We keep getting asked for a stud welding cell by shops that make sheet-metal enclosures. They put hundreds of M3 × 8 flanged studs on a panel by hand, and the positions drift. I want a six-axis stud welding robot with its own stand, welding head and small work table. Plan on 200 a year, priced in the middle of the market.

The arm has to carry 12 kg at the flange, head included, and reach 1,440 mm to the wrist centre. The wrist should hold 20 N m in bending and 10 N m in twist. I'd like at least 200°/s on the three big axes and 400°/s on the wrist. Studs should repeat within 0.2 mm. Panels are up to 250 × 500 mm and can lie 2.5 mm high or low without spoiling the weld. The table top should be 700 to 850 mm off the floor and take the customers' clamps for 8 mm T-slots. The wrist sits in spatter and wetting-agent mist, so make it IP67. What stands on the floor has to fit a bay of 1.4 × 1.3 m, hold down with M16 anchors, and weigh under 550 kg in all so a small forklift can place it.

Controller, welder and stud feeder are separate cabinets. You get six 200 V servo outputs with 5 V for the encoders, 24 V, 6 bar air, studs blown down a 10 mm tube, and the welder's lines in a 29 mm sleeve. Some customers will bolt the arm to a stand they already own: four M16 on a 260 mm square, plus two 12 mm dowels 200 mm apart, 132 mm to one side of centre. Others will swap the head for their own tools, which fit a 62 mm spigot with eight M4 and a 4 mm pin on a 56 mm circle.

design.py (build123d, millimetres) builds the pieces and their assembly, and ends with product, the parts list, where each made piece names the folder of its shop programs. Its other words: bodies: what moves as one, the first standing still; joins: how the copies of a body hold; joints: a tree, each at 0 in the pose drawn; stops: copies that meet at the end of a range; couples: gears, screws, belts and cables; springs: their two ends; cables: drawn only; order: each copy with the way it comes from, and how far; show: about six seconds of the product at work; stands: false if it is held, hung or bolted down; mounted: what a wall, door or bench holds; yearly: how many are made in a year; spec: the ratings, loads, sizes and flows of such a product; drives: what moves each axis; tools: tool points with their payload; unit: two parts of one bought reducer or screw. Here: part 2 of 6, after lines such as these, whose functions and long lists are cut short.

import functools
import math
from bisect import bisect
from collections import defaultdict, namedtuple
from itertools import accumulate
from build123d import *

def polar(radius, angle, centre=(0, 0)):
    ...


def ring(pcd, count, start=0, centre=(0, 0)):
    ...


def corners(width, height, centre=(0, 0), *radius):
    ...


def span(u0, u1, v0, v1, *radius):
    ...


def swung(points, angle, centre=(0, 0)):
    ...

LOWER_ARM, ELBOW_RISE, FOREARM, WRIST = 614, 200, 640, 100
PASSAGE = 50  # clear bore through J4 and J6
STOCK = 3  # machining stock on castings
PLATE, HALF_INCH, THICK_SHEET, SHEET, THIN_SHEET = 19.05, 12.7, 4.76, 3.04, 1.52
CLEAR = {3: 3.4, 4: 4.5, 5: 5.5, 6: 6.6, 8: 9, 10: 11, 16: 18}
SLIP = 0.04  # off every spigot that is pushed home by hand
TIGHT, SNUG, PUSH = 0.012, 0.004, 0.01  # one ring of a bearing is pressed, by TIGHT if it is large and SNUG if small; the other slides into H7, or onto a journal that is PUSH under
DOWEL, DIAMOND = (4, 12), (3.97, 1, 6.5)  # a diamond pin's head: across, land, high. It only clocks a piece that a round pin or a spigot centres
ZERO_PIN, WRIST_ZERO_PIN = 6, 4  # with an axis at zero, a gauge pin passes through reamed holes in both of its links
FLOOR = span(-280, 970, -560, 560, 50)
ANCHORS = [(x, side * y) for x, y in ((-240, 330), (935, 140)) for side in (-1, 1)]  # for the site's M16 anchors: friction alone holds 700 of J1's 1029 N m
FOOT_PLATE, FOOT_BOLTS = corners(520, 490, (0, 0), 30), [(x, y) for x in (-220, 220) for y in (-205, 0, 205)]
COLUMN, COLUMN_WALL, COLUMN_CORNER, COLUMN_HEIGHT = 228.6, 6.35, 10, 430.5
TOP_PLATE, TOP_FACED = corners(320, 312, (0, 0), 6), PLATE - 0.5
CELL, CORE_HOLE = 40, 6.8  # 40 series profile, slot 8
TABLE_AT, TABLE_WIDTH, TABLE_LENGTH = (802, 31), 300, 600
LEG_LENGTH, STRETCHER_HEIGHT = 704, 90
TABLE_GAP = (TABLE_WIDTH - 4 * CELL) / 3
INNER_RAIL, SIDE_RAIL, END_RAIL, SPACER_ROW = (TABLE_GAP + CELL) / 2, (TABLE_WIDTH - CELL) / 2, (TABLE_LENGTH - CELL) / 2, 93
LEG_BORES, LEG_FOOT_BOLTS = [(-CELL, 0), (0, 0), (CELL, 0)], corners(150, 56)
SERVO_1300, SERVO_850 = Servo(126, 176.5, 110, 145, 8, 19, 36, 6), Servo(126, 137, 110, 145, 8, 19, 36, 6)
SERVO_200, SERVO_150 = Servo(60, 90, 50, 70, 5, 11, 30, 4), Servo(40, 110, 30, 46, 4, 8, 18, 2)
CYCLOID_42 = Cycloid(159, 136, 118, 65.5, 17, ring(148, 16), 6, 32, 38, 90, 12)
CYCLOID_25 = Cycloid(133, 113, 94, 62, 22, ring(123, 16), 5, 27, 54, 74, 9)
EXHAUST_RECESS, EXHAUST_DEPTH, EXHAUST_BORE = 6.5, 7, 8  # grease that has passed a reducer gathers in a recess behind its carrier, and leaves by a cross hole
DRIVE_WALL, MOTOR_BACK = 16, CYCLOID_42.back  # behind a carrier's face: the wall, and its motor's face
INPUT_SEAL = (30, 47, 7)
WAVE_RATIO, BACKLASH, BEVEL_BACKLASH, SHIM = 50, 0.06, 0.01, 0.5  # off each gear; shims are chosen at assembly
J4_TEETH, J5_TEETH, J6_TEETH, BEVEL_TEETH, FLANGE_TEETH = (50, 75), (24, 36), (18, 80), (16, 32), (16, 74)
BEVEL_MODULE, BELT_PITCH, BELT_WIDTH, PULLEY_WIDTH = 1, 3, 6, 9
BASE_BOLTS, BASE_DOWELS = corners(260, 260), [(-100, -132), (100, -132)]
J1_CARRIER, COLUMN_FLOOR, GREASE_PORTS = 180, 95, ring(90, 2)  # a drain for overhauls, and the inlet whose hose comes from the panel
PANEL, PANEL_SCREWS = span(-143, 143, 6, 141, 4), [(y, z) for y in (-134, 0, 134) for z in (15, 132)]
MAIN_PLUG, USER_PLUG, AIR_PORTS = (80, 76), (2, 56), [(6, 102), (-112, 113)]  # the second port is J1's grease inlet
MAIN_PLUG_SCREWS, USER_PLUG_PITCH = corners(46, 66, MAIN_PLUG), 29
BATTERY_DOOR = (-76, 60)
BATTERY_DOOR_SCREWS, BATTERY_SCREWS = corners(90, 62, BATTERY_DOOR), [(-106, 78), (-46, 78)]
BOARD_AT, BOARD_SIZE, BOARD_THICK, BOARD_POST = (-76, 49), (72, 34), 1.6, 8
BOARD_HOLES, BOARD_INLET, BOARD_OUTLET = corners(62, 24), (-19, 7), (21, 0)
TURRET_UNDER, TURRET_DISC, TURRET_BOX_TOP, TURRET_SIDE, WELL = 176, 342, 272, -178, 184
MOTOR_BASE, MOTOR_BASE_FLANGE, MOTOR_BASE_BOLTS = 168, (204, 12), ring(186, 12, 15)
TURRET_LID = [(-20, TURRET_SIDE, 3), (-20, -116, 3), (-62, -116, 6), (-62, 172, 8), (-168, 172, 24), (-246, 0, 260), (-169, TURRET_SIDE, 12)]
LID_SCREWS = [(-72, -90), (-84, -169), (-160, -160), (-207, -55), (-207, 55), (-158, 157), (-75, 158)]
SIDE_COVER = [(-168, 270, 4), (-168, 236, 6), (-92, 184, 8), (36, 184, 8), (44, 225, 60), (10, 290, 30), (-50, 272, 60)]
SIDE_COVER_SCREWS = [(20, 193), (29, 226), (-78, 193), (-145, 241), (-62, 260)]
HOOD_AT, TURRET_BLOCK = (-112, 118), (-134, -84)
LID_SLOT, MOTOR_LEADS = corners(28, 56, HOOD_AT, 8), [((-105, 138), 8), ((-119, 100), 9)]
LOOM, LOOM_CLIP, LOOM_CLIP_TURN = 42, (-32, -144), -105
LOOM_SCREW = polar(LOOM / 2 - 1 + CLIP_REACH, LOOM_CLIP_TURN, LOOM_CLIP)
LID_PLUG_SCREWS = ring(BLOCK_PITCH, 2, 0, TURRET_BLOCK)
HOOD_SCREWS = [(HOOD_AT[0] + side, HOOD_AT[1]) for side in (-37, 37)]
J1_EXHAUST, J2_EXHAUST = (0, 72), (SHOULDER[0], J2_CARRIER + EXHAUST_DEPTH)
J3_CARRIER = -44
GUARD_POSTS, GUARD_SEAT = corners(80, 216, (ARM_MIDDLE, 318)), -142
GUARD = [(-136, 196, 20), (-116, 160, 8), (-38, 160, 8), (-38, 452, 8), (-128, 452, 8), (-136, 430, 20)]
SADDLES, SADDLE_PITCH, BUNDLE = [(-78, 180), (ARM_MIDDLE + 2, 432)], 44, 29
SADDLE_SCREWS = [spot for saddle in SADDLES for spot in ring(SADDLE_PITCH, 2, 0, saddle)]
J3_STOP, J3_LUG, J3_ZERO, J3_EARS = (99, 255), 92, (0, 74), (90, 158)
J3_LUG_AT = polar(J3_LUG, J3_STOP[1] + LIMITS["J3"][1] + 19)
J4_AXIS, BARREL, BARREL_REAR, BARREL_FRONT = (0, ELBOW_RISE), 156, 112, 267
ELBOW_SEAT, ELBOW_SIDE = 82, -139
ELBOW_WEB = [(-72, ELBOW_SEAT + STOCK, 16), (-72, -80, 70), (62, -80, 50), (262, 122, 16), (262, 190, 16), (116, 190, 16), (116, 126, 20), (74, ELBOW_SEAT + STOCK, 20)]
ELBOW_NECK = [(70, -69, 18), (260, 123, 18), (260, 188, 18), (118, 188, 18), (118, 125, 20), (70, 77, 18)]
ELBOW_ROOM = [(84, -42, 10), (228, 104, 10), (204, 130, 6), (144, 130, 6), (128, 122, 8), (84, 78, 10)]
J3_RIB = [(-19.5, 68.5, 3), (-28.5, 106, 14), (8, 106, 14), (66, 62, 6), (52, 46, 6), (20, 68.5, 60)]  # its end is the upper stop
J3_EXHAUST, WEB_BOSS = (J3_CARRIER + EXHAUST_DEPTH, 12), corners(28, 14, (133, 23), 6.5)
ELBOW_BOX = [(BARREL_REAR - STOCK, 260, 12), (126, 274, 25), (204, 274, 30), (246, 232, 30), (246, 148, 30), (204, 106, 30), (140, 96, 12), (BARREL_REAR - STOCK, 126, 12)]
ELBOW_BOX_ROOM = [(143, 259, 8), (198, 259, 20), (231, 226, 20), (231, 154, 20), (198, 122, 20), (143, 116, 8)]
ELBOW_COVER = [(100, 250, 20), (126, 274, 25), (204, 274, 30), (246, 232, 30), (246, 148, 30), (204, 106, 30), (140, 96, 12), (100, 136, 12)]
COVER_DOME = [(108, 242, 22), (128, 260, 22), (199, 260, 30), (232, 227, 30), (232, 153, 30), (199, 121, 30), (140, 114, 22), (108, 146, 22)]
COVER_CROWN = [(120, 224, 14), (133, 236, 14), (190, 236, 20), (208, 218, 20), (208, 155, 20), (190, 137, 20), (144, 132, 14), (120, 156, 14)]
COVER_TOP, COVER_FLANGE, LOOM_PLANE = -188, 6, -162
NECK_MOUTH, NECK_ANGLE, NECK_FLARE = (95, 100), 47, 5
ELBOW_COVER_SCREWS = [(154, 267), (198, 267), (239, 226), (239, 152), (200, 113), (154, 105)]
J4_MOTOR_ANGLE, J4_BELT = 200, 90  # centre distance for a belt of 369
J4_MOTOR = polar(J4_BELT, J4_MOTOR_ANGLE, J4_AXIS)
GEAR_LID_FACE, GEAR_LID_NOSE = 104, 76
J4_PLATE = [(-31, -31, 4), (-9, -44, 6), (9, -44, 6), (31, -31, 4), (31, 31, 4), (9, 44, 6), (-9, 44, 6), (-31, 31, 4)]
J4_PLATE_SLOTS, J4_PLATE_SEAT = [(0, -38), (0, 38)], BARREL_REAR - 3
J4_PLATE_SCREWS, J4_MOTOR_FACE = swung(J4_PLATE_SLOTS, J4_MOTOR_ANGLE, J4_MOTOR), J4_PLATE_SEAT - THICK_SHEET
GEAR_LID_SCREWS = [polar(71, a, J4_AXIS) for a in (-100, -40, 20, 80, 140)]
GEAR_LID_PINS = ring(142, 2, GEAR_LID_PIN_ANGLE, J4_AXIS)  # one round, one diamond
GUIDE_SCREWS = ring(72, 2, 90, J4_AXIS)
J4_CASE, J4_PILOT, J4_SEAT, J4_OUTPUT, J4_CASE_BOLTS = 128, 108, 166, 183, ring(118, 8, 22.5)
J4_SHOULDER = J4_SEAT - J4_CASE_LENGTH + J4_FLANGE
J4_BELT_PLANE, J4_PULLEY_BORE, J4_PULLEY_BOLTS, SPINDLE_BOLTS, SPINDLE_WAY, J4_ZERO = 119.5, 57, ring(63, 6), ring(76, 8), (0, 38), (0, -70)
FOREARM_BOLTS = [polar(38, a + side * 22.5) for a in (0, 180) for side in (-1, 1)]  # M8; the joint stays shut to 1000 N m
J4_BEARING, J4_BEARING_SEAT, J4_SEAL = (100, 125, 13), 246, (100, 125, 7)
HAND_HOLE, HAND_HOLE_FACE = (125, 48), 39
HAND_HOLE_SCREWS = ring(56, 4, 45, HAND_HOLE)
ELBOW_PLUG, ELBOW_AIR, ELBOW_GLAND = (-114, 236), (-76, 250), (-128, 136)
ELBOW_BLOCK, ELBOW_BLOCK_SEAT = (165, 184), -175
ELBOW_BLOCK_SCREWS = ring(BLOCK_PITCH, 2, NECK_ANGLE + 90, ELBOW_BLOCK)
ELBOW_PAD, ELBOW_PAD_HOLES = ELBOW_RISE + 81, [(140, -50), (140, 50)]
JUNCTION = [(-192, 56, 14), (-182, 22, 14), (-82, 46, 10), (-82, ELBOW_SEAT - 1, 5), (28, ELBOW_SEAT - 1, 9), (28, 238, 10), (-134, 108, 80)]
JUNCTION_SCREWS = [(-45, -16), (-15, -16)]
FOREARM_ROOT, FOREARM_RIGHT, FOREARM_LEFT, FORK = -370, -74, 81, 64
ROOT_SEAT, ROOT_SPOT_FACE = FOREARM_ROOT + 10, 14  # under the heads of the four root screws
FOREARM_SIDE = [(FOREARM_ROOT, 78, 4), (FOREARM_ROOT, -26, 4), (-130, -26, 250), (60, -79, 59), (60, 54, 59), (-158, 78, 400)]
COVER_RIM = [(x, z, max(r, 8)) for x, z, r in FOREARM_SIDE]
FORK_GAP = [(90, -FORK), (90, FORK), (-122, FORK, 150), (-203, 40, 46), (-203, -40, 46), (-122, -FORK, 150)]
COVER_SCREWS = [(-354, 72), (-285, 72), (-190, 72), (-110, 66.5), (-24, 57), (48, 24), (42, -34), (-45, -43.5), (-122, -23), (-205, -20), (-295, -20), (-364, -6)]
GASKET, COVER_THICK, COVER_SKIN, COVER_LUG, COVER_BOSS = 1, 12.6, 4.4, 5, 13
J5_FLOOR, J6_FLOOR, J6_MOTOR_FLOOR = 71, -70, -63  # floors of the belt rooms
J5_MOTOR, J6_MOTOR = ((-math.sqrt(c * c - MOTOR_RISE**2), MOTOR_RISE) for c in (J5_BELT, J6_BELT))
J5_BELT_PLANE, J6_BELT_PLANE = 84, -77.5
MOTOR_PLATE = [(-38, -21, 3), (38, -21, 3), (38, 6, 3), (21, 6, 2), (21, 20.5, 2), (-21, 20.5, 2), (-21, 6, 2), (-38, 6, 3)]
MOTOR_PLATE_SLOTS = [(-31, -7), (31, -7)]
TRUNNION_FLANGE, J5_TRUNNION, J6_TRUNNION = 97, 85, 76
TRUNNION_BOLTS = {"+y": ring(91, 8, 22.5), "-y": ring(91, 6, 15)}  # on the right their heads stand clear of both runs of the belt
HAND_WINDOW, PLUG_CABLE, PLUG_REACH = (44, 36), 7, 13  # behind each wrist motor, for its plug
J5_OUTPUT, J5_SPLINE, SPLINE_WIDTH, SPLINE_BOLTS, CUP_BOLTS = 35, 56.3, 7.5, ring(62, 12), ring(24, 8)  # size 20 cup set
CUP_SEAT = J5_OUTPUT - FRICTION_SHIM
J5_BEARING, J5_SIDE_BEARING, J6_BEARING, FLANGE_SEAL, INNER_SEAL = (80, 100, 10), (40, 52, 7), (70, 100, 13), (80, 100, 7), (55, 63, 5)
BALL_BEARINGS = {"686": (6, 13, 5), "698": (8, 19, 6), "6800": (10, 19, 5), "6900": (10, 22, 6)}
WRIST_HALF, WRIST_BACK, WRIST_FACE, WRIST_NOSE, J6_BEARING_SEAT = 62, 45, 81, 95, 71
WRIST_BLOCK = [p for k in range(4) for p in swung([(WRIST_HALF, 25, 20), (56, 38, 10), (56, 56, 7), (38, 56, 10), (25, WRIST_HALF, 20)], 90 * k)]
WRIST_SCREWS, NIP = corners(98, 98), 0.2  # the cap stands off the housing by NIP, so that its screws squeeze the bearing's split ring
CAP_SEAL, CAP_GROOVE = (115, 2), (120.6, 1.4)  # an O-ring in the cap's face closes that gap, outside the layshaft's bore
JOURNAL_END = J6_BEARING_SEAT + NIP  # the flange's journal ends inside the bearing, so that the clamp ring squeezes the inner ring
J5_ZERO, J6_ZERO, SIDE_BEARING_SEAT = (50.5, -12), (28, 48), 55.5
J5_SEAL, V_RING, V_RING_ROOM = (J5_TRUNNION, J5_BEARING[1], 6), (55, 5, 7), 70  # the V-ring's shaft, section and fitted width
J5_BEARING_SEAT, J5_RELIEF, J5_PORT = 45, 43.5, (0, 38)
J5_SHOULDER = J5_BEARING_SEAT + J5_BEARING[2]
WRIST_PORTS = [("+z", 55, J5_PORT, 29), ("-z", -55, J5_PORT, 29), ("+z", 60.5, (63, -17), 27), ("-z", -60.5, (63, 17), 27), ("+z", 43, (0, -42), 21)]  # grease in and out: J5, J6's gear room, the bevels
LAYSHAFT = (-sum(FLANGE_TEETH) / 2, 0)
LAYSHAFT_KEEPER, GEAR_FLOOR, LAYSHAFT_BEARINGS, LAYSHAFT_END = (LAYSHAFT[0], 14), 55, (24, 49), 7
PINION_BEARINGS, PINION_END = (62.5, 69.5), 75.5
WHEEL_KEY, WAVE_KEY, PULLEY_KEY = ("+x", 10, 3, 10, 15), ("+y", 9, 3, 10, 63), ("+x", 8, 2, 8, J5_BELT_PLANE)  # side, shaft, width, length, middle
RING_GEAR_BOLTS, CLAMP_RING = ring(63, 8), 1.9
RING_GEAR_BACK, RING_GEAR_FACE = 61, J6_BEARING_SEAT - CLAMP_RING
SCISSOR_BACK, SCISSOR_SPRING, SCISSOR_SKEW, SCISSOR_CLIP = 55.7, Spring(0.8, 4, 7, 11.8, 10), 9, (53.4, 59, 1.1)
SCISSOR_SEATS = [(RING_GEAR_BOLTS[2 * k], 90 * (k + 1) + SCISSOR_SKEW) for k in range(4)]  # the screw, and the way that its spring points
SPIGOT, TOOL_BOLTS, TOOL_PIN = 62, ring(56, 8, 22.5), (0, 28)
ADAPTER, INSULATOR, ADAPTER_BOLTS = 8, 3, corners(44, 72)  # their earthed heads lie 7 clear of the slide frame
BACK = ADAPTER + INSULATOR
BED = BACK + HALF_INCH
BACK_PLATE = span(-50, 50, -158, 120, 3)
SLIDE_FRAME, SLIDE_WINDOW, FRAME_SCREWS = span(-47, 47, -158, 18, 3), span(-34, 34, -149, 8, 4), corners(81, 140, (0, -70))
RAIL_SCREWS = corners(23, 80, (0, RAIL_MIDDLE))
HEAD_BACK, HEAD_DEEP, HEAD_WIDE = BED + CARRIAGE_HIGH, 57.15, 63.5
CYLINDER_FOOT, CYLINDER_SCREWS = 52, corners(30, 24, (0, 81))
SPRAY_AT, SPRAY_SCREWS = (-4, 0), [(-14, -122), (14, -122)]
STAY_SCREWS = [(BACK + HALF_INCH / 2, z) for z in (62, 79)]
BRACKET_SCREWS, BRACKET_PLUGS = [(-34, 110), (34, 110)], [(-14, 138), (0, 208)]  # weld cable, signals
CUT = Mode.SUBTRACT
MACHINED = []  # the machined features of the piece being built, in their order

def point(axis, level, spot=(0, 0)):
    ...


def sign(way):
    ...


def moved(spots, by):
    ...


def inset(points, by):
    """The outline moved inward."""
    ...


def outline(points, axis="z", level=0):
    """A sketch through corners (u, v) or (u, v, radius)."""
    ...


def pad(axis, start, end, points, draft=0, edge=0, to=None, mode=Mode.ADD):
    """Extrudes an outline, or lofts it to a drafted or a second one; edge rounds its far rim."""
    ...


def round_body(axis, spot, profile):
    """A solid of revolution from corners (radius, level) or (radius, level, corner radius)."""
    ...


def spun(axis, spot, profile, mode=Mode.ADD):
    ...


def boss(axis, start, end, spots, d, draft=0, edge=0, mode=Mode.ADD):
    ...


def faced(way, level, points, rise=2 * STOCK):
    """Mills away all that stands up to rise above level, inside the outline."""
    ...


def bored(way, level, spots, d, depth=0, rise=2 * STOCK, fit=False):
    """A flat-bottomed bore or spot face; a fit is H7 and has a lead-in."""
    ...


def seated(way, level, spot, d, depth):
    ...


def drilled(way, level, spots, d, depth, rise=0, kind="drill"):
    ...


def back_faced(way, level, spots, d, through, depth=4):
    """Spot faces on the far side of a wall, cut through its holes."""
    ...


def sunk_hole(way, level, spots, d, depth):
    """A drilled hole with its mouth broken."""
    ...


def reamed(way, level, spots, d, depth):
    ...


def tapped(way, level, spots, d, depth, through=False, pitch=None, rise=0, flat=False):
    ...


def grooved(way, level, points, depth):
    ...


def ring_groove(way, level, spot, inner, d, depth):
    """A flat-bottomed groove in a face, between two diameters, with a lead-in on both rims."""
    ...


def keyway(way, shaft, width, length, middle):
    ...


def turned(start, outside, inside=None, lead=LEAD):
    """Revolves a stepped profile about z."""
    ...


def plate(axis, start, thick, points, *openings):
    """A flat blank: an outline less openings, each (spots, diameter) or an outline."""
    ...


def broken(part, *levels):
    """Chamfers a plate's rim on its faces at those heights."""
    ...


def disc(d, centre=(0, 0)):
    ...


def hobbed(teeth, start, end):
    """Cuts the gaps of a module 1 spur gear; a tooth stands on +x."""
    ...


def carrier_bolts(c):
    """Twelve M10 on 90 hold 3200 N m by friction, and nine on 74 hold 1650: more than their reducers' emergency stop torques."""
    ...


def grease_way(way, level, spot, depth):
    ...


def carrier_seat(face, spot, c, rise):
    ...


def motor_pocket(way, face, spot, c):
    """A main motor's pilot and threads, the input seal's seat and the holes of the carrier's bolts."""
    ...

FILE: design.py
# ---------------------------------------------------------------- elbow
@functools.cache
def elbow_skin():
    with BuildPart() as skin:
        pad("y", 0, -50, ELBOW_WEB, draft=1.5, edge=10)
        pad("y", 0, 13, ELBOW_WEB, draft=1.5)
        pad("y", 0, 38, ELBOW_NECK, draft=2, edge=14)
        boss("x", BARREL_REAR - STOCK, BARREL_FRONT + STOCK, [J4_AXIS], BARREL)
        pad("y", -4, ELBOW_SIDE - STOCK, [(106, 262, 12), (124, 277, 25), (232, 277, 30), (264, 245, 30), (264, 146, 30), (214, 96, 30), (138, 86, 12), (106, 120, 12)], to=ELBOW_BOX)
        boss("y", 20, HAND_HOLE_FACE + 2, [HAND_HOLE], 70, draft=3)
        pad("y", -39, -64, J3_RIB, draft=1.5)
        boss("y", -40, -64, [J3_LUG_AT], 30, draft=3, edge=3)
        pad("y", -46, -54, WEB_BOSS, draft=3, edge=2)
        for side in (-1, 1):
            pad("y", 0, side * 62, corners(26, 50, (ELBOW_PAD_HOLES[0][0], ELBOW_PAD + STOCK - 25), 2), draft=1.2)
    return skin.part


@functools.cache
def elbow_room():
    with BuildPart() as room:
        pad("y", ELBOW_SIDE - 20, -20, ELBOW_BOX_ROOM)
        pad("y", -42, 30, ELBOW_ROOM)
        boss("x", 90, 290, [J4_AXIS], BARREL - 4, mode=CUT)
        spun("x", J4_AXIS, [(0, 90), (61, 90), (61, J4_SHOULDER - STOCK), (51, J4_SHOULDER - STOCK), (51, J4_SHOULDER + 18), (69, J4_SHOULDER + 18, 5), (69, 238, 5), (56, 238), (56, 290), (0, 290)])
        pad("y", -100, -40, span(186, 228, 168, 226, 12))
        boss("y", 20, 60, [HAND_HOLE], 42)
    return room.part


@functools.cache
def elbow_cup():
    with BuildPart() as cup:
        boss("y", 20, J3_CARRIER + DRIVE_WALL + STOCK, [(0, 0)], SERVO_850.pilot - 2 * STOCK, draft=2, edge=4)
    return cup.part


@functools.cache
def elbow_casting():
    return elbow_skin() - elbow_cup() - elbow_room()


J3_MOTOR_FACE = J3_CARRIER + CYCLOID_25.back


def make_elbow_housing():
    casting = elbow_casting()
    with BuildPart() as elbow:
        add(casting)
        faced("+y", J3_MOTOR_FACE, corners(130, 130, (0, 0), 12), 8)
        motor_pocket("+y", J3_MOTOR_FACE, (0, 0), CYCLOID_25)
        bored("+y", HAND_HOLE_FACE, [HAND_HOLE], 72)
        tapped("+y", HAND_HOLE_FACE, HAND_HOLE_SCREWS, 4, 9, through=True)
        faced("-y", ELBOW_SIDE, span(0, 360, -10, 380))
        tapped("-y", ELBOW_SIDE, ELBOW_COVER_SCREWS, 5, 13)
        carrier_seat(J3_CARRIER, (0, 0), CYCLOID_25, 2 * STOCK)
        faced("+x", BARREL_FRONT, corners(360, 360, J4_AXIS))
        seated("+x", BARREL_FRONT, J4_AXIS, J4_BEARING[1], BARREL_FRONT - J4_BEARING_SEAT)
        reamed("+x", BARREL_FRONT, moved([J4_ZERO], J4_AXIS), ZERO_PIN, 8)
        bored("+x", J4_BEARING_SEAT, [J4_AXIS], 119, 9, rise=0)
        faced("-x", BARREL_REAR, span(-170, 110, 116, 310, 10), 10)
        bored("-x", J4_SHOULDER, [J4_AXIS], J4_CASE + 1, rise=J4_SHOULDER - BARREL_REAR)
        seated("-x", J4_SHOULDER, J4_AXIS, J4_PILOT, 19)
        bored("-x", BARREL_REAR, [J4_MOTOR, polar(J4_BELT - 25, J4_MOTOR_ANGLE, J4_AXIS)], 64, 24, rise=0)
        tapped("-x", J4_SHOULDER, moved(J4_CASE_BOLTS, J4_AXIS), 5, 13.5)
        tapped("-x", BARREL_REAR, GEAR_LID_SCREWS + J4_PLATE_SCREWS, 4, 10)
        reamed("-x", BARREL_REAR, GEAR_LID_PINS, DOWEL[0], 7)
        bored("-x", BARREL_REAR, [ELBOW_PLUG], 24, 34, rise=0)
        tapped("-x", BARREL_REAR, corners(USER_PLUG_PITCH, USER_PLUG_PITCH, ELBOW_PLUG), 3, 8)
        tapped("-x", BARREL_REAR, [ELBOW_AIR], 16, 13.5, pitch=1)
        drilled("-x", BARREL_REAR, [ELBOW_AIR], 10, 34)
        tapped("-x", BARREL_REAR, [ELBOW_GLAND], 12, 10.5, pitch=1.5)
        drilled("-x", BARREL_REAR, [ELBOW_GLAND], 10, 34)
        faced("+z", ELBOW_PAD, span(116, 164, -76, 76, 10))
        tapped("+z", ELBOW_PAD, ELBOW_PAD_HOLES, 6, 12)
        faced("+z", ELBOW_SEAT, span(-100, 34, -38, 40, 10))
        tapped("+z", ELBOW_SEAT, JUNCTION_SCREWS, 6, 13)
        reamed("-y", -64, [J3_ZERO], ZERO_PIN, 10)
        grease_way("-x", ELBOW_WEB[0][0], J3_EXHAUST, 47)
    return elbow.part


def neck(width, start, end):
    """The outline of the elbow cover's harness neck."""
    return [polar(side * width / 2, NECK_ANGLE + 90, polar(run, NECK_ANGLE, NECK_MOUTH)) for side, run in ((-1, start), (-1, end), (1, end), (1, start))]


def neck_body(width, top, start, end, edge):
    """An arch that widens and flattens toward the dome."""
    plane = Plane(point("y", 0, NECK_MOUTH), x_dir=(0, 1, 0), z_dir=point("y", 0, polar(1, NECK_ANGLE)))
    flare = (end - start) * math.tan(math.radians(NECK_FLARE))
    arches = [outline([(ELBOW_SIDE + 2, -half - 2), (ELBOW_SIDE + 2, half + 2), (top, half, radius), (top, -half, radius)], "z", run).outer_wire()
              for run, half, radius in ((start, width / 2, edge), (end, width / 2 + flare, edge - flare / 2))]
    return plane * Solid.make_loft(arches, ruled=True)


@functools.cache
def elbow_cover_skin():
    with BuildPart() as skin:
        pad("y", ELBOW_SIDE + 2, ELBOW_SIDE - COVER_FLANGE - 1, ELBOW_COVER, draft=2, edge=1.5)
        pad("y", ELBOW_SIDE - COVER_FLANGE, COVER_TOP, COVER_DOME, to=COVER_CROWN, edge=10)
        add(neck_body(LOOM + 10, COVER_TOP + 0.5, 0, 96, 24))
    return skin.part


@functools.cache
def elbow_cover_room():
    with BuildPart() as room:
        pad("y", ELBOW_SIDE + 2, COVER_TOP + 4.5, inset(COVER_DOME, 5), to=inset(COVER_CROWN, 3), edge=6)
        add(neck_body(LOOM + 1, COVER_TOP + 4.7, -1, 90, 20))
        boss("y", COVER_TOP + 3, ELBOW_BLOCK_SEAT + 2, ELBOW_BLOCK_SCREWS, 13, draft=3, mode=CUT)
    return room.part


@functools.cache
def elbow_cover_casting():
    return elbow_cover_skin() - elbow_cover_room()


def make_elbow_cover():
    casting = elbow_cover_casting()
    with BuildPart() as cover:
        add(casting)
        faced("+y", ELBOW_SIDE, span(-50, 360, -50, 380))
        drilled("+y", ELBOW_SIDE, ELBOW_COVER_SCREWS, CLEAR[5], COVER_FLANGE + 2)
        bored("+y", ELBOW_BLOCK_SEAT, ELBOW_BLOCK_SCREWS, 14, rise=3)
        tapped("+y", ELBOW_BLOCK_SEAT, ELBOW_BLOCK_SCREWS, 4, 7.2)
        bored("-y", ELBOW_SIDE - COVER_FLANGE, ELBOW_COVER_SCREWS, 10, rise=12)
    return cover.part


@functools.cache
def gear_lid_skin():
    with BuildPart() as skin:
        boss("x", BARREL_REAR + 2, GEAR_LID_FACE, [J4_AXIS], BARREL, draft=3, edge=3)
        boss("x", BARREL_REAR + 2, GEAR_LID_FACE - 2, [J4_MOTOR], 90, draft=3)
        spun("x", J4_AXIS, [(0, GEAR_LID_FACE + 1), (56, GEAR_LID_FACE + 1), (46, GEAR_LID_NOSE - 2, 3), (0, GEAR_LID_NOSE - 2)])
    return skin.part


def gear_lid_room():
    return round_body("x", J4_AXIS, [(0, 120), (53, 120), (41, GEAR_LID_NOSE + 8, 5), (25, GEAR_LID_NOSE + 8), (24, GEAR_LID_NOSE - 2), (0, GEAR_LID_NOSE - 2)])


@functools.cache
def gear_lid_casting():
    return gear_lid_skin() - gear_lid_room()


def make_gear_lid():
    casting = gear_lid_casting()
    with BuildPart() as lid:
        add(casting)
        faced("+x", BARREL_REAR, corners(460, 360, J4_AXIS))
        drilled("+x", BARREL_REAR, GEAR_LID_SCREWS, CLEAR[4], 9)
        reamed("+x", BARREL_REAR, GEAR_LID_PINS, DOWEL[0], 10)
        bored("-x", GEAR_LID_NOSE, [J4_AXIS], 100)
        seated("-x", GEAR_LID_NOSE, J4_AXIS, 54, 9)
        tapped("-x", GEAR_LID_NOSE, GUIDE_SCREWS, 4, 8, through=True)
        faced("-x", J4_PLATE_SEAT, swung(span(-34.5, 50, -50, 50, 5), J4_MOTOR_ANGLE, J4_MOTOR), 8)
        bored("-x", J4_PLATE_SEAT, [J4_MOTOR], 54, 4, rise=0)
        drilled("-x", J4_PLATE_SEAT, J4_PLATE_SCREWS, CLEAR[4], 4)
        bored("-x", GEAR_LID_FACE + 1, GEAR_LID_SCREWS, 8, rise=3)
    return lid.part


# ---------------------------------------------------------------- forearm and wrist
def belt_room(start, end):
    with BuildPart() as room:
        pad("y", start, end, inset(FOREARM_SIDE, 5))
        boss("y", start, end, COVER_SCREWS, COVER_BOSS, mode=CUT)
    return room.part


@functools.cache
def forearm_skin():
    with BuildPart() as skin:
        with BuildSketch(Plane.YZ.offset(FOREARM_ROOT - STOCK)):
            Ellipse(76, 77.5)
        with BuildSketch(Plane.YZ.offset(-278)):
            Ellipse(72, 25)
        loft()
        pad("y", FOREARM_RIGHT - STOCK, FOREARM_LEFT + STOCK, moved(FOREARM_SIDE[:2], (-STOCK, 0)) + FOREARM_SIDE[2:])
    return skin.part


@functools.cache
def forearm_room():
    left, right, deep = belt_room(J5_FLOOR + 2, 100), belt_room(J6_FLOOR - 2, -100), belt_room(J6_MOTOR_FLOOR - 2, -100)
    with BuildPart() as room:  # belt rooms and motor room
        add(deep)
        pad("y", -110, 0, span(-210, 100, -100, 100), mode=CUT)
        add([left, right])
        pad("y", J6_MOTOR_FLOOR + 8, J5_FLOOR - 8, span(-358, -210, 29.5, 72.5, 3))
        pad("y", 0, 80, corners(46, 43, J5_MOTOR, 3))
        pad("y", 0, -70, corners(46, 43, J6_MOTOR, 3))
        pad("y", 0, -70, corners(*HAND_WINDOW, J5_MOTOR, 8))
        pad("y", 0, 80, corners(*HAND_WINDOW, J6_MOTOR, 8))
    return room.part


@functools.cache
def forearm_passage():
    with BuildPart() as passage:
        boss("x", FOREARM_ROOT + 12, -180, [(0, 0)], 94)
        pad("x", -400, -170, span(-60, 60, PASSAGE / 2, 60), mode=CUT)
        pad("x", -328, -170, span(-55, 62, -60, PASSAGE / 2, 10))
        pad("z", -100, 100, FORK_GAP)
    return passage.part


@functools.cache
def forearm_casting():
    return forearm_skin() - forearm_room() - forearm_passage()


def make_forearm():
    casting = forearm_casting()
    with BuildPart() as forearm:
        add(casting)
        for way, side, floor, bore, motor, ledge in (("+y", FOREARM_LEFT, J5_FLOOR, J5_TRUNNION, J5_MOTOR, J5_FLOOR), ("-y", FOREARM_RIGHT, J6_FLOOR, J6_TRUNNION, J6_MOTOR, J6_MOTOR_FLOOR)):
            faced(way, side, span(-480, 170, -190, 190))
            bored(way, floor, [(0, 0)], TRUNNION_FLANGE + 1, rise=12)
            seated(way, floor, (0, 0), bore, abs(floor) - FORK + 1)
            faced(way, ledge, moved(inset(MOTOR_PLATE, -1.5), motor), 12)
            tapped(way, floor, TRUNNION_BOLTS[way], 3, abs(floor) - FORK, through=True)
            tapped(way, ledge, moved(MOTOR_PLATE_SLOTS, motor), 4, 10)
            tapped(way, side, COVER_SCREWS, 4, 7.5, flat=way == "-y")  # flat floors keep them blind in the thinner right cheek
        faced("-x", FOREARM_ROOT, corners(380, 380))
        seated("-x", FOREARM_ROOT, (0, 0), 56, 3)
        bored("-x", FOREARM_ROOT, [(0, 0)], PASSAGE, 13, rise=0)
        drilled("-x", FOREARM_ROOT, FOREARM_BOLTS, CLEAR[8], 14)
        back_faced("-x", ROOT_SEAT, FOREARM_BOLTS, ROOT_SPOT_FACE, CLEAR[8])
        drilled("-x", FOREARM_ROOT, [SPINDLE_WAY], 14, 13)
        reamed("-x", FOREARM_ROOT, [J4_ZERO], ZERO_PIN, 18)
        reamed("-y", J6_FLOOR - 2, [J5_ZERO], WRIST_ZERO_PIN, 9)
    return forearm.part


@functools.cache
def forearm_cover_forms(way, side):
    face, out = side + sign(way) * GASKET, sign(way)
    with BuildPart() as skin:
        pad("y", face - 2 * out, face + out * COVER_THICK, COVER_RIM, draft=3, edge=4)
    with BuildPart() as room:
        pad("y", face - 2 * out, face + out * (COVER_THICK - COVER_SKIN), inset(COVER_RIM, 5), draft=3, edge=2)
        boss("y", face + out * COVER_THICK, face - 2 * out, COVER_SCREWS, COVER_BOSS, draft=3, mode=CUT)
    return skin.part, room.part


def forearm_cover(way, back, side):
    (skin, room), face = forearm_cover_forms(way, side), side + sign(way) * GASKET
    with BuildPart() as cover:
        add(skin)
        add(room, mode=CUT)
        faced(back, face, span(-480, 170, -190, 190))
        drilled(back, face, COVER_SCREWS, CLEAR[4], COVER_THICK + 1)
        bored(way, face + sign(way) * COVER_LUG, COVER_SCREWS, 7.6, rise=COVER_THICK - COVER_LUG + 1)
    return cover.part


def make_left_cover():
    return forearm_cover("+y", "-y", FOREARM_LEFT)


def make_right_cover():
    return forearm_cover("-y", "+y", FOREARM_RIGHT)


@functools.cache
def wrist_skin():
    with BuildPart() as skin:
        pad("x", WRIST_FACE + STOCK, WRIST_BACK, WRIST_BLOCK, draft=1.1, edge=4)
        for side, radius in ((1, 56), (-1, 44)):
            pad("y", side * PASSAGE / 2, side * (WRIST_HALF - 2), [(10, 4 - radius), (50, -39, 12), (64, -24), (64, 24), (50, 39, 12), (10, radius - 4)])
            boss("y", side * PASSAGE / 2, side * (WRIST_HALF + 2), [(0, 0)], 2 * radius)
    return skin.part


@functools.cache
def wrist_room():
    with BuildPart() as room:
        spun("x", (0, 0), [(0, 30), (23, 30), (23, 59), (35, 59), (35, 74), (46, 74), (46, 100), (0, 100)])
        spun("y", (0, 0), [(0, J5_OUTPUT + STOCK), (24, J5_OUTPUT + STOCK), (25, J5_RELIEF + STOCK), (43, J5_RELIEF + STOCK), (44, 80), (0, 80)])
    return room.part


@functools.cache
def wrist_casting():
    return wrist_skin() - wrist_room()


def make_wrist_housing():
    casting, face = wrist_casting(), WRIST_FACE - NIP
    with BuildPart() as wrist:
        add(casting)
        faced("+x", face, corners(330, 330))
        seated("+x", face, (0, 0), J6_BEARING[1], face - J6_BEARING_SEAT)
        bored("+x", J6_BEARING_SEAT, [(0, 0)], 90, 3, rise=0)
        bored("+x", J6_BEARING_SEAT, [(0, 0)], 80, J6_BEARING_SEAT - GEAR_FLOOR, rise=0)
        seated("+x", GEAR_FLOOR, (0, 0), INNER_SEAL[1], 6)
        bored("+x", 49, [(0, 0)], 57, 5, rise=0)
        bored("+x", face, [LAYSHAFT], 24, face - GEAR_FLOOR, rise=0)
        bored("+x", face, [LAYSHAFT_KEEPER], 11, face - GEAR_FLOOR, rise=0)
        seated("+x", GEAR_FLOOR, LAYSHAFT, *BALL_BEARINGS["6900"][1:])
        seated("+x", LAYSHAFT_BEARINGS[1], LAYSHAFT, BALL_BEARINGS["6800"][1], 28)
        tapped("+x", GEAR_FLOOR, [LAYSHAFT_KEEPER], 4, 7)
        tapped("+x", face, WRIST_SCREWS, 5, 12.5)
        faced("+y", WRIST_HALF, corners(330, 330))
        seated("+y", WRIST_HALF, (0, 0), J5_BEARING[1] - TIGHT, WRIST_HALF - J5_BEARING_SEAT)
        bored("+y", J5_BEARING_SEAT, [(0, 0)], 94, J5_BEARING_SEAT - J5_RELIEF, rise=0)
        bored("+y", J5_RELIEF, [(0, 0)], 56, J5_RELIEF - CUP_SEAT, rise=0)
        seated("+y", CUP_SEAT, (0, 0), 16, 5)
        tapped("+y", CUP_SEAT, CUP_BOLTS, 3, 7)
        faced("-y", -WRIST_HALF, corners(330, 330))
        seated("-y", -WRIST_HALF, (0, 0), J5_SIDE_BEARING[1] - TIGHT, WRIST_HALF - SIDE_BEARING_SEAT)
        bored("-y", -SIDE_BEARING_SEAT, [(0, 0)], 48, SIDE_BEARING_SEAT - 28, rise=0)
        reamed("-y", -WRIST_HALF, [J5_ZERO], WRIST_ZERO_PIN, 5)
        for way, level, spot, depth in WRIST_PORTS:
            bored(way, level, [spot], 12, rise=3)
            tapped(way, level, [spot], 6, 10)
            drilled(way, level, [spot], 4, depth)
        grease_way("-x", -44, LAYSHAFT, 21)  # the bevel wheel's screw goes in here too
    return wrist.part


# ---------------------------------------------------------------- stand and table
def make_floor_plate():
    with BuildPart() as floor:
        plate("z", 0, PLATE, FLOOR)
        broken(floor, PLATE)
        sunk_hole("+z", PLATE, ANCHORS, CLEAR[16] + 1, PLATE + 1)
        tapped("+z", PLATE, FOOT_BOLTS, 16, PLATE, through=True)
        tapped("+z", PLATE, [s for side in (-1, 1) for s in moved(LEG_FOOT_BOLTS, (TABLE_AT[0], TABLE_AT[1] + side * END_RAIL))], 8, PLATE, through=True)
    return floor.part


def make_pedestal_foot():
    with BuildPart() as foot:
        plate("z", 0, PLATE, FOOT_PLATE, (FOOT_BOLTS, CLEAR[16] + 1), ([(0, 0)], 60))
        broken(foot, PLATE)
    return foot.part

def make_pedestal_column():
    with BuildPart() as column:
        with BuildSketch():
            RectangleRounded(COLUMN, COLUMN, COLUMN_CORNER)
            RectangleRounded(COLUMN - 2 * COLUMN_WALL, COLUMN - 2 * COLUMN_WALL, COLUMN_CORNER - COLUMN_WALL, mode=CUT)
        extrude(amount=COLUMN_HEIGHT)
    return column.part


def make_pedestal_top():
    with BuildPart() as top:
        plate("z", 0, PLATE, TOP_PLATE, ([(0, 0)], 60))
        faced("+z", TOP_FACED, corners(520, 520), 2)
        broken(top, 0, TOP_FACED)
        tapped("+z", TOP_FACED, BASE_BOLTS, 16, TOP_FACED, through=True)
        reamed("+z", TOP_FACED, BASE_DOWELS, 12, PLATE)
    return top.part


def slotted_section(cells):
    """A 40 series section, one or three cells wide."""
    half = [(4.1, 21), (4.1, 15.7), (10, 15.7), (10, 13.4), (4.3, 7.7)]
    middles = [(k - (cells - 1) / 2) * CELL for k in range(cells)]
    with BuildSketch() as sketch:
        Rectangle(cells * CELL, CELL)
        chamfer(sketch.vertices(), 1.2)
        with Locations([Location((x, 0), a) for x, a in [(x, a) for x in middles for a in (0, 180)] + [(middles[0], 90), (middles[-1], -90)]]):
            Polygon(*half[::-1], *[(-u, v) for u, v in half], align=None, mode=CUT)
        with Locations([(x, 0) for x in middles]):
            Circle(CORE_HOLE / 2, mode=CUT)
        for x in middles[1:]:
            add(outline(moved([(-7, -17), (7, -17), (7, -11), (13, -5), (13, 5), (7, 11), (7, 17), (-7, 17), (-7, 11), (-13, 5), (-13, -5), (-7, -11)], (x - CELL / 2, 0))), mode=CUT)
    return sketch.sketch


def slotted_bar(length, cells=1, threads=True, bolts=(), rods=(), uprights=()):
    """A length of profile along z. Bolts go in from +y and uprights from +x, with sunk heads."""
    sketch = slotted_section(cells)
    with BuildPart() as bar:
        extrude(sketch, length / 2, both=True)
        for way in ("+z", "-z") * threads:
            tapped(way, sign(way) * length / 2, LEG_BORES if cells > 1 else [(0, 0)], 8, 22)
        for way, spots in (("+y", bolts), ("+x", uprights)):
            if spots:
                bored(way, CELL / 2, spots, 15, BOLT_SINK, rise=0)
                drilled(way, CELL / 2 - BOLT_SINK, spots, CLEAR[8], CELL - BOLT_SINK + 1)
        if rods and bolts:
            bored("+y", CELL / 2, rods, 15, BOLT_SINK, rise=0)
            drilled("+y", CELL / 2 - BOLT_SINK, rods, CLEAR[6], CELL - BOLT_SINK + 1)
        elif rods:
            drilled("+y", CELL / 2, rods, CLEAR[8], CELL + 1)
    return bar.part


BOLT_SINK, TIE_RODS = 13, [(0, -SPACER_ROW), (0, SPACER_ROW)]


def make_side_rail():
    return slotted_bar(TABLE_LENGTH, threads=False, bolts=[(0, -END_RAIL), (0, END_RAIL)], rods=TIE_RODS)


def make_inner_rail():
    return slotted_bar(TABLE_LENGTH - 2 * CELL, rods=TIE_RODS)


def make_end_rail():
    return slotted_bar(TABLE_WIDTH - 2 * CELL, bolts=[(0, -INNER_RAIL), (0, INNER_RAIL)], uprights=[(0, 0)])


def make_table_spacer():
    return slotted_bar(TABLE_GAP, threads=False)


def make_table_leg():
    return slotted_bar(LEG_LENGTH, 3, bolts=moved(LEG_BORES[::2], (0, STRETCHER_HEIGHT - LEG_LENGTH / 2)))


def make_stretcher():
    return slotted_bar(2 * END_RAIL - CELL, 3)


def make_leg_foot():
    with BuildPart() as foot:
        plate("z", 0, HALF_INCH, corners(190, 96, (0, 0), 8))
        bored("-z", 0, LEG_BORES[::2], 15, 8.2, rise=0)
        drilled("-z", 0, LEG_BORES[::2] + LEG_FOOT_BOLTS, CLEAR[8], HALF_INCH + 1)
    return foot.part


# ---------------------------------------------------------------- sheet metal
def bend_allowance(thick, angle=90):
    return math.radians(abs(angle)) * thick * 1.38  # inner radius of one thickness


def folded(thick, points, folds, *openings):
    """A flat blank folded at each (x of the bend's middle, degrees up), from x = 0 outward."""
    with BuildPart() as blank:
        plate("z", 0, thick, points, *openings)
    MACHINED[-1]["folds"] = folds

    def strip(x0, x1):
        return blank.part & Solid.make_box(abs(x1 - x0), 2000, 20, Plane((min(x0, x1), -1000, -10)))

    with BuildPart() as sheet:
        for side in (-1, 1):
            place, start = Location(), 0
            for x, up in sorted((f for f in folds if f[0] * side > 0), key=lambda f: abs(f[0])):
                half = bend_allowance(thick, up) / 2
                flat, hinge = strip(start, x - side * half), Vector(x - side * half, 0, 2 * thick if up > 0 else -thick)
                knee = Solid.revolve(flat.faces().sort_by(Axis.X)[-(side > 0)], abs(up), Axis(hinge, (0, -side * up, 0)))
                add([place * flat, place * knee])
                place, start = place * Pos(hinge) * Rot(0, -side * up, 0) * Pos(-hinge) * Pos(-2 * side * half, 0, 0), x + side * half
            add(place * strip(start, side * 1000))
    return sheet.part


def fold_line(outside, thick, angle=90):
    """Where the bend's middle lies in the flat, for an outer corner that stands that far from x = 0."""
    return outside - 2 * thick * math.tan(math.radians(angle / 2)) + bend_allowance(thick, angle) / 2


def make_connector_panel():
    with BuildPart() as panel:
        plate("x", -THICK_SHEET, THICK_SHEET, PANEL, (PANEL_SCREWS, CLEAR[5]), corners(34, 54, MAIN_PLUG, 3), ([USER_PLUG], 24), corners(76, 62, BATTERY_DOOR, 3), (AIR_PORTS, 16.4))
        tapped("-x", -THICK_SHEET, MAIN_PLUG_SCREWS + BATTERY_DOOR_SCREWS, 4, THICK_SHEET, through=True)
        tapped("-x", -THICK_SHEET, corners(USER_PLUG_PITCH, USER_PLUG_PITCH, USER_PLUG), 3, THICK_SHEET, through=True)
    return panel.part


def make_battery_door():
    with BuildPart() as door:
        plate("x", -SHEET, SHEET, corners(104, 84, BATTERY_DOOR, 5), (BATTERY_DOOR_SCREWS, CLEAR[4]))
        tapped("-x", -SHEET, moved(BOARD_HOLES, BOARD_AT) + BATTERY_SCREWS, 3, SHEET, through=True)
    return door.part


def make_battery_board():
    with BuildPart() as board:  # shares the backup cell among the six encoders
        plate("z", 0, BOARD_THICK, corners(*BOARD_SIZE), (BOARD_HOLES, 3.2))
    return board.part


def make_turret_lid():
    with BuildPart() as lid:
        notch = [(-62, -70, 6), (-92, -36, 70), (-92, 36, 70), (-62, 70, 6)]
        plate("z", 0, THICK_SHEET, TURRET_LID[:3] + notch + TURRET_LID[3:], (LID_SCREWS, CLEAR[5]), LID_SLOT)
        tapped("+z", THICK_SHEET, [*HOOD_SCREWS, *LID_PLUG_SCREWS, LOOM_SCREW], 4, THICK_SHEET, through=True)
    return lid.part


def make_turret_side_cover():
    with BuildPart() as cover:
        plate("y", -SHEET, SHEET, SIDE_COVER, (SIDE_COVER_SCREWS, CLEAR[5]))
    return cover.part


HOOD = (54, 64, 34)


def make_cable_hood():
    t, (wide, long, high) = THIN_SHEET, HOOD
    first = fold_line(wide / 2, t)
    second = first + high - 4 * t + bend_allowance(t)
    screw = second + bend_allowance(t) / 2 + HOOD_SCREWS[1][0] - HOOD_AT[0] - wide / 2 - t
    return folded(t, corners(2 * screw + 16, long, (0, 0), 3), [(-first, 90), (first, 90), (-second, -90), (second, -90)], ([(-screw, 0), (screw, 0)], CLEAR[5]))


def make_harness_guard():
    with BuildPart() as guard:
        plate("y", -THICK_SHEET, THICK_SHEET, GUARD, (GUARD_POSTS, CLEAR[6]))
        tapped("-y", -THICK_SHEET, SADDLE_SCREWS, 4, THICK_SHEET, through=True)
    return guard.part


def make_hand_hole_cover():
    with BuildPart() as cover:
        plate("z", 0, SHEET, disc(68), (ring(56, 4, 45), CLEAR[4]), ([(0, 0)], 14))
    return cover.part


def make_motor_plate():
    with BuildPart() as carrier:  # its slots tension the belt
        plate("y", 0, SHEET, MOTOR_PLATE, ([(0, 0)], SERVO_150.pilot + 0.3), (ring(SERVO_150.pcd, 2, 45), CLEAR[4]), *[corners(8, CLEAR[4], s, CLEAR[4] / 2) for s in MOTOR_PLATE_SLOTS])
    return carrier.part


def make_j4_motor_plate():
    with BuildPart() as carrier:  # its slots tension the belt
        plate("z", 0, THICK_SHEET, J4_PLATE, ([(0, 0)], SERVO_200.pilot + 0.3), *[corners(10, CLEAR[4], s, CLEAR[4] / 2) for s in J4_PLATE_SLOTS])
        tapped("+z", THICK_SHEET, ring(SERVO_200.pcd, 4, 45), SERVO_200.screw, THICK_SHEET, through=True)
    return carrier.part


def make_cover_gasket():
    room = belt_room(0, GASKET)
    with BuildPart() as gasket:  # its screws squeeze it by a tenth; drawn at its free thickness
        pad("y", 0, GASKET, COVER_RIM)
        add(room, mode=CUT)
        boss("y", 0, GASKET, COVER_SCREWS, CLEAR[4], mode=CUT)
    return gasket.part


# ---------------------------------------------------------------- turned pieces of the joints
def make_j1_motor_base():
    under, top = TURRET_UNDER - J1_CARRIER, MOTOR_BACK
    with BuildPart() as base:
        turned(under, [(MOTOR_BASE_FLANGE[0], under + MOTOR_BASE_FLANGE[1]), (MOTOR_BASE - 0.1, top)],
               [(CYCLOID_42.carrier, 0), (CYCLOID_42.pcd - 14, EXHAUST_RECESS), (42, DRIVE_WALL - INPUT_SEAL[2]), (INPUT_SEAL[1], DRIVE_WALL), (SERVO_850.pilot, top)])
        drilled("-z", under, MOTOR_BASE_BOLTS, CLEAR[8], MOTOR_BASE_FLANGE[1] + 1)
        drilled("-z", 0, carrier_bolts(CYCLOID_42), CLEAR[10], DRIVE_WALL + 1)
        tapped("+z", top, ring(SERVO_850.pcd, 4, 45), SERVO_850.screw, 16)
        grease_way("+z", top, J1_EXHAUST, top - EXHAUST_DEPTH - 1)
        bored("+y", MOTOR_BASE / 2 - 0.5, [(0, EXHAUST_DEPTH)], 12, rise=19)
        grease_way("+y", MOTOR_BASE / 2 - 0.5, (0, EXHAUST_DEPTH), 52)
    return base.part


def make_j4_spindle():
    end, seat = FOREARM + FOREARM_ROOT - J4_OUTPUT, J4_BEARING_SEAT - J4_OUTPUT
    with BuildPart() as spindle:
        turned(-2.5, [(56 - SLIP, 0), (92, 8), (58, seat - 4), (106, seat), (J4_BEARING[0] + TIGHT, end), (56 - SLIP, end + 2.5)], [(PASSAGE, end + 2.5)])
        drilled("-z", 0, SPINDLE_BOLTS, CLEAR[5], 9)
        drilled("+z", end, SPINDLE_BOLTS, 9.5, end - seat + 5)  # for the driver
        drilled("+z", end, [SPINDLE_WAY], 14, end - seat + 5)  # for the wrist motors' cables
        tapped("+z", end, FOREARM_BOLTS, 8, 18)
    return spindle.part


def make_guide_tube():
    with BuildPart() as tube:
        turned(-30, [(58, -6), (86, 0), (54 - 0.1, 104)], [(PASSAGE, 104)], lead=0.6)
        drilled("-z", -6, moved(GUIDE_SCREWS, (0, -ELBOW_RISE)), CLEAR[4], 7)
    return tube.part


TRUNNION_RIM, SPLINE_LEDGE, SIDE_SHIM = 2.5, 49, SIDE_BEARING_SEAT + J5_SIDE_BEARING[2]


def make_j5_trunnion():
    with BuildPart() as trunnion:
        turned(J5_BEARING_SEAT, [(J5_BEARING[0] - PUSH, J5_SHOULDER), (J5_TRUNNION - SLIP, J5_FLOOR), (TRUNNION_FLANGE, J5_FLOOR + TRUNNION_RIM)],
               [(70, SPLINE_LEDGE), (54, J5_SPLINE), (70, J5_FLOOR + TRUNNION_RIM)])
        drilled("+z", J5_FLOOR + TRUNNION_RIM, TRUNNION_BOLTS["+y"], CLEAR[3], 3.5)
        tapped("-z", SPLINE_LEDGE, SPLINE_BOLTS, 3, J5_SPLINE - SPLINE_LEDGE, through=True)
    return trunnion.part


CAP_FACE, CAP_FLOOR, END_PLAY = 74.5, 77, 0.1  # a shim under the cap's lip sets the input shaft's end play, with the wrist pushed toward it
INPUT_SHOULDER = CAP_FLOOR - END_PLAY - SHIM - BALL_BEARINGS["698"][2]


def make_j5_input_cap():
    with BuildPart() as cap:
        turned(J5_SPLINE + SPLINE_WIDTH, [(70 - SLIP, CAP_FACE), (28, 78.5)], [(52, 70), (19, CAP_FLOOR), (16, 78.5)])
        drilled("+z", CAP_FACE, SPLINE_BOLTS, CLEAR[3], 12)
    return cap.part


CUP_FLOOR, CLAMP_FACE = J5_OUTPUT + 4.3, J5_OUTPUT + 7


def make_j5_cup_clamp():
    with BuildPart() as clamp:
        turned(J5_OUTPUT - 4, [(16 - SLIP, CUP_FLOOR), (32, CLAMP_FACE), (17.5, 47)], [(0, 41), (10, 42), (13, 47)], lead=0.3)
        drilled("+z", CLAMP_FACE, CUP_BOLTS, CLEAR[3], 3.5)
    return clamp.part


def make_j5_input_shaft():
    with BuildPart() as shaft:
        turned(42, [(6 + SNUG, 47), (8, 49), (12, J5_SPLINE), (8.98, INPUT_SHOULDER), (8 + SNUG, 77.5), (7.98, J5_BELT_PLANE + PULLEY_WIDTH / 2 + 0.5)], lead=0.2)
        keyway(*WAVE_KEY)
        keyway(*PULLEY_KEY)
    return shaft.part


def make_j6_trunnion():
    end, (near, far), (_, seat_bore, wide) = TRUNNION_RIM - J6_FLOOR, PINION_BEARINGS, BALL_BEARINGS["6900"]
    with BuildPart() as trunnion:
        turned(SIDE_BEARING_SEAT, [(J5_SIDE_BEARING[0] - PUSH, SIDE_SHIM + SHIM), (44, FORK), (J6_TRUNNION - SLIP, -J6_FLOOR), (TRUNNION_FLANGE, end), (29, PINION_END)],
               [(35, near), (seat_bore, near + wide), (19, far), (seat_bore, PINION_END)], lead=0.3)
        drilled("+z", end, TRUNNION_BOLTS["-y"], CLEAR[3], 3.5)
        ring_groove("-z", FORK, (0, 0), V_RING[0], V_RING_ROOM, WRIST_HALF + V_RING[2] - FORK)
    return trunnion.part


def make_j6_layshaft():
    with BuildPart() as shaft:
        turned(LAYSHAFT_END, [(9.98, LAYSHAFT_BEARINGS[0]), (10 + SNUG, GEAR_FLOOR), (13, SCISSOR_BACK), (FLANGE_TEETH[0] + 2, 68.5)], lead=0.2)
        keyway(*WHEEL_KEY)
        tapped("-z", LAYSHAFT_END, [(0, 0)], 4, 10)
        hobbed(FLANGE_TEETH[0], SCISSOR_BACK, 68.5)
    return shaft.part


def make_j6_ring_gear():
    hub = INNER_SEAL[0]
    with BuildPart() as gear:
        turned(48, [(hub, SCISSOR_BACK - SCISSOR_CLIP[2] - 0.1), (SCISSOR_CLIP[0], SCISSOR_BACK), (hub, RING_GEAR_BACK), (FLANGE_TEETH[1] + 2, RING_GEAR_FACE)], [(PASSAGE, 66.5), (55, RING_GEAR_FACE)], lead=0.3)
        drilled("+z", RING_GEAR_FACE, RING_GEAR_BOLTS, CLEAR[3], 9)
        hobbed(FLANGE_TEETH[1], RING_GEAR_BACK, RING_GEAR_FACE)
    return gear.part


def make_j6_scissor_gear():
    face, room = RING_GEAR_BACK - 0.05, span(0, HEADS[3] / 2 + SCISSOR_SPRING.fitted + 0.3, -2.4, 2.4, 1.25)  # a spring seats on its slot's round corners
    with BuildPart() as gear:
        turned(SCISSOR_BACK, [(FLANGE_TEETH[1] + 2, face)], [(INNER_SEAL[0] + SLIP, face)], lead=0.1)
        bored("+z", face, RING_GEAR_BOLTS, 6, 3.3, rise=0)
        for screw, angle in SCISSOR_SEATS:
            grooved("+z", face, swung(room, angle, screw), 4.2)
        hobbed(FLANGE_TEETH[1], SCISSOR_BACK, face)
    return gear.part


def make_j6_clamp_ring():
    with BuildPart() as clamp:
        plate("z", RING_GEAR_FACE, CLAMP_RING, disc(80), ([(0, 0)], 55.3), (RING_GEAR_BOLTS, CLEAR[3]))
    return clamp.part


def make_tool_flange():
    with BuildPart() as flange:
        turned(67, [(55 - SLIP, JOURNAL_END), (J6_BEARING[0] + TIGHT, J6_BEARING_SEAT + J6_BEARING[2]), (FLANGE_SEAL[0], WRIST_NOSE), (SPIGOT - SLIP, WRIST)], [(PASSAGE, WRIST)], lead=0.3)
        tapped("+z", WRIST, TOOL_BOLTS, 4, 8)
        reamed("+z", WRIST, [TOOL_PIN], 4, 6)
        tapped("-z", JOURNAL_END, RING_GEAR_BOLTS, 3, 7.5)
    return flange.part


def make_wrist_cap():
    with BuildPart() as cap:
        plate("z", WRIST_FACE - 0.94, 15.88, WRIST_BLOCK, ([(0, 0)], 88))
        faced("-z", WRIST_FACE, corners(330, 330), 1)
        seated("-z", WRIST_FACE, (0, 0), J6_BEARING[1], J6_BEARING_SEAT + J6_BEARING[2] - WRIST_FACE)
        bored("-z", WRIST_FACE, [(0, 0)], 92, 8, rise=0)
        drilled("-z", WRIST_FACE, WRIST_SCREWS, CLEAR[5], 11)
        ring_groove("-z", WRIST_FACE, (0, 0), CAP_SEAL[0], *CAP_GROOVE)
        faced("+z", WRIST_NOSE, corners(330, 330), 1)
        seated("+z", WRIST_NOSE, (0, 0), FLANGE_SEAL[1], FLANGE_SEAL[2] + 1)
        bored("+z", WRIST_NOSE, WRIST_SCREWS, 10, 5, rise=0)
        reamed("+z", WRIST_NOSE, [J6_ZERO], WRIST_ZERO_PIN, 6)
    return cap.part


# ---------------------------------------------------------------- dress pack and welding head
JUNCTION_INLET, JUNCTION_HALF, JUNCTION_WALL, JUNCTION_FLOOR = (-158, 56), 37, 4.5, ELBOW_SEAT + 3.2
CONDUIT_THREAD, CONDUIT_SEAT, CONDUIT_MOUTH = (32, 1.5), 6, 30  # the bundle's fitting, on the side away from the lower arm


@functools.cache
def junction_form(wall=0):
    with BuildPart() as form:
        for side in (-1, 1):
            pad("y", 0, side * (JUNCTION_HALF - wall), inset(JUNCTION, wall), draft=1, edge=7 - wall)
    return form.part


def make_junction_box():
    skin, room = junction_form(), junction_form(JUNCTION_WALL)
    with BuildPart() as box:  # the bundle's lines turn into J4 here, out of their sleeve
        add(skin)
        add(room, mode=CUT)
        tapped("+y", JUNCTION_HALF, [JUNCTION_INLET], CONDUIT_THREAD[0], JUNCTION_WALL, through=True, pitch=CONDUIT_THREAD[1], flat=True)
        bored("+x", JUNCTION[4][0], [J4_AXIS], BUNDLE - 1, JUNCTION_WALL + 1, rise=0)
        bored("+z", JUNCTION_FLOOR, JUNCTION_SCREWS, 14, rise=126)  # for the driver
        faced("-z", ELBOW_SEAT, span(-70, 45, -55, 55, 10), 2)
        drilled("-z", ELBOW_SEAT, JUNCTION_SCREWS, CLEAR[6], JUNCTION_WALL)
    return box.part


def make_tool_adapter():
    with BuildPart() as adapter:
        turned(-4, [(100, ADAPTER)], [(SPIGOT, 0), (42, ADAPTER)])
        bored("+z", ADAPTER, TOOL_BOLTS, 8, 4.2, rise=0)
        drilled("+z", ADAPTER - 4.2, TOOL_BOLTS, CLEAR[4], 4.5)
        reamed("+z", ADAPTER, [TOOL_PIN], 4, ADAPTER + 0.5)
        tapped("+z", ADAPTER, ADAPTER_BOLTS, 6, ADAPTER + 4, through=True)
    return adapter.part


def make_insulator():
    with BuildPart() as insulator:
        turned(0, [(100, INSULATOR)], [(42, INSULATOR)], lead=0.2)
        drilled("+z", INSULATOR, ADAPTER_BOLTS, CLEAR[6], INSULATOR + 1)
    return insulator.part


BUSH_SINK, BUSH_COLLAR, BUSH_RIM = 9.3, 1.5, 11.5


def make_insulating_bush():
    with BuildPart() as bush:  # a cup that keeps its screw from bridging the insulator
        turned(-3.2, [(8.8, 0), (15.6, BUSH_RIM)], [(6.2, BUSH_COLLAR), (12.5, BUSH_RIM)], lead=0)
    return bush.part


def make_back_plate():
    with BuildPart() as back:
        plate("x", BACK, HALF_INCH, BACK_PLATE)
        bored("+x", BED, ADAPTER_BOLTS, 16, BUSH_SINK, rise=0)
        drilled("+x", BED - BUSH_SINK, ADAPTER_BOLTS, CLEAR[8], 6)
        tapped("+x", BED, RAIL_SCREWS + FRAME_SCREWS + BRACKET_SCREWS, 4, HALF_INCH, through=True)
        drilled("+x", BED, CYLINDER_SCREWS, CLEAR[5], HALF_INCH + 1)
        reamed("+x", BED, [J6_ZERO], WRIST_ZERO_PIN, HALF_INCH + 0.5)
        tapped("-x", BACK, SPRAY_SCREWS, 3, 7)
        tapped("-y", BACK_PLATE[0][0], STAY_SCREWS, 5, 11)
    return back.part


def make_slide_frame():
    with BuildPart() as frame:
        plate("x", BED, HALF_INCH, SLIDE_FRAME, SLIDE_WINDOW)
        drilled("+x", BED + HALF_INCH, FRAME_SCREWS, CLEAR[4], HALF_INCH + 1)
    return frame.part


CARRIAGE_SEAT = HEAD_BACK + 41
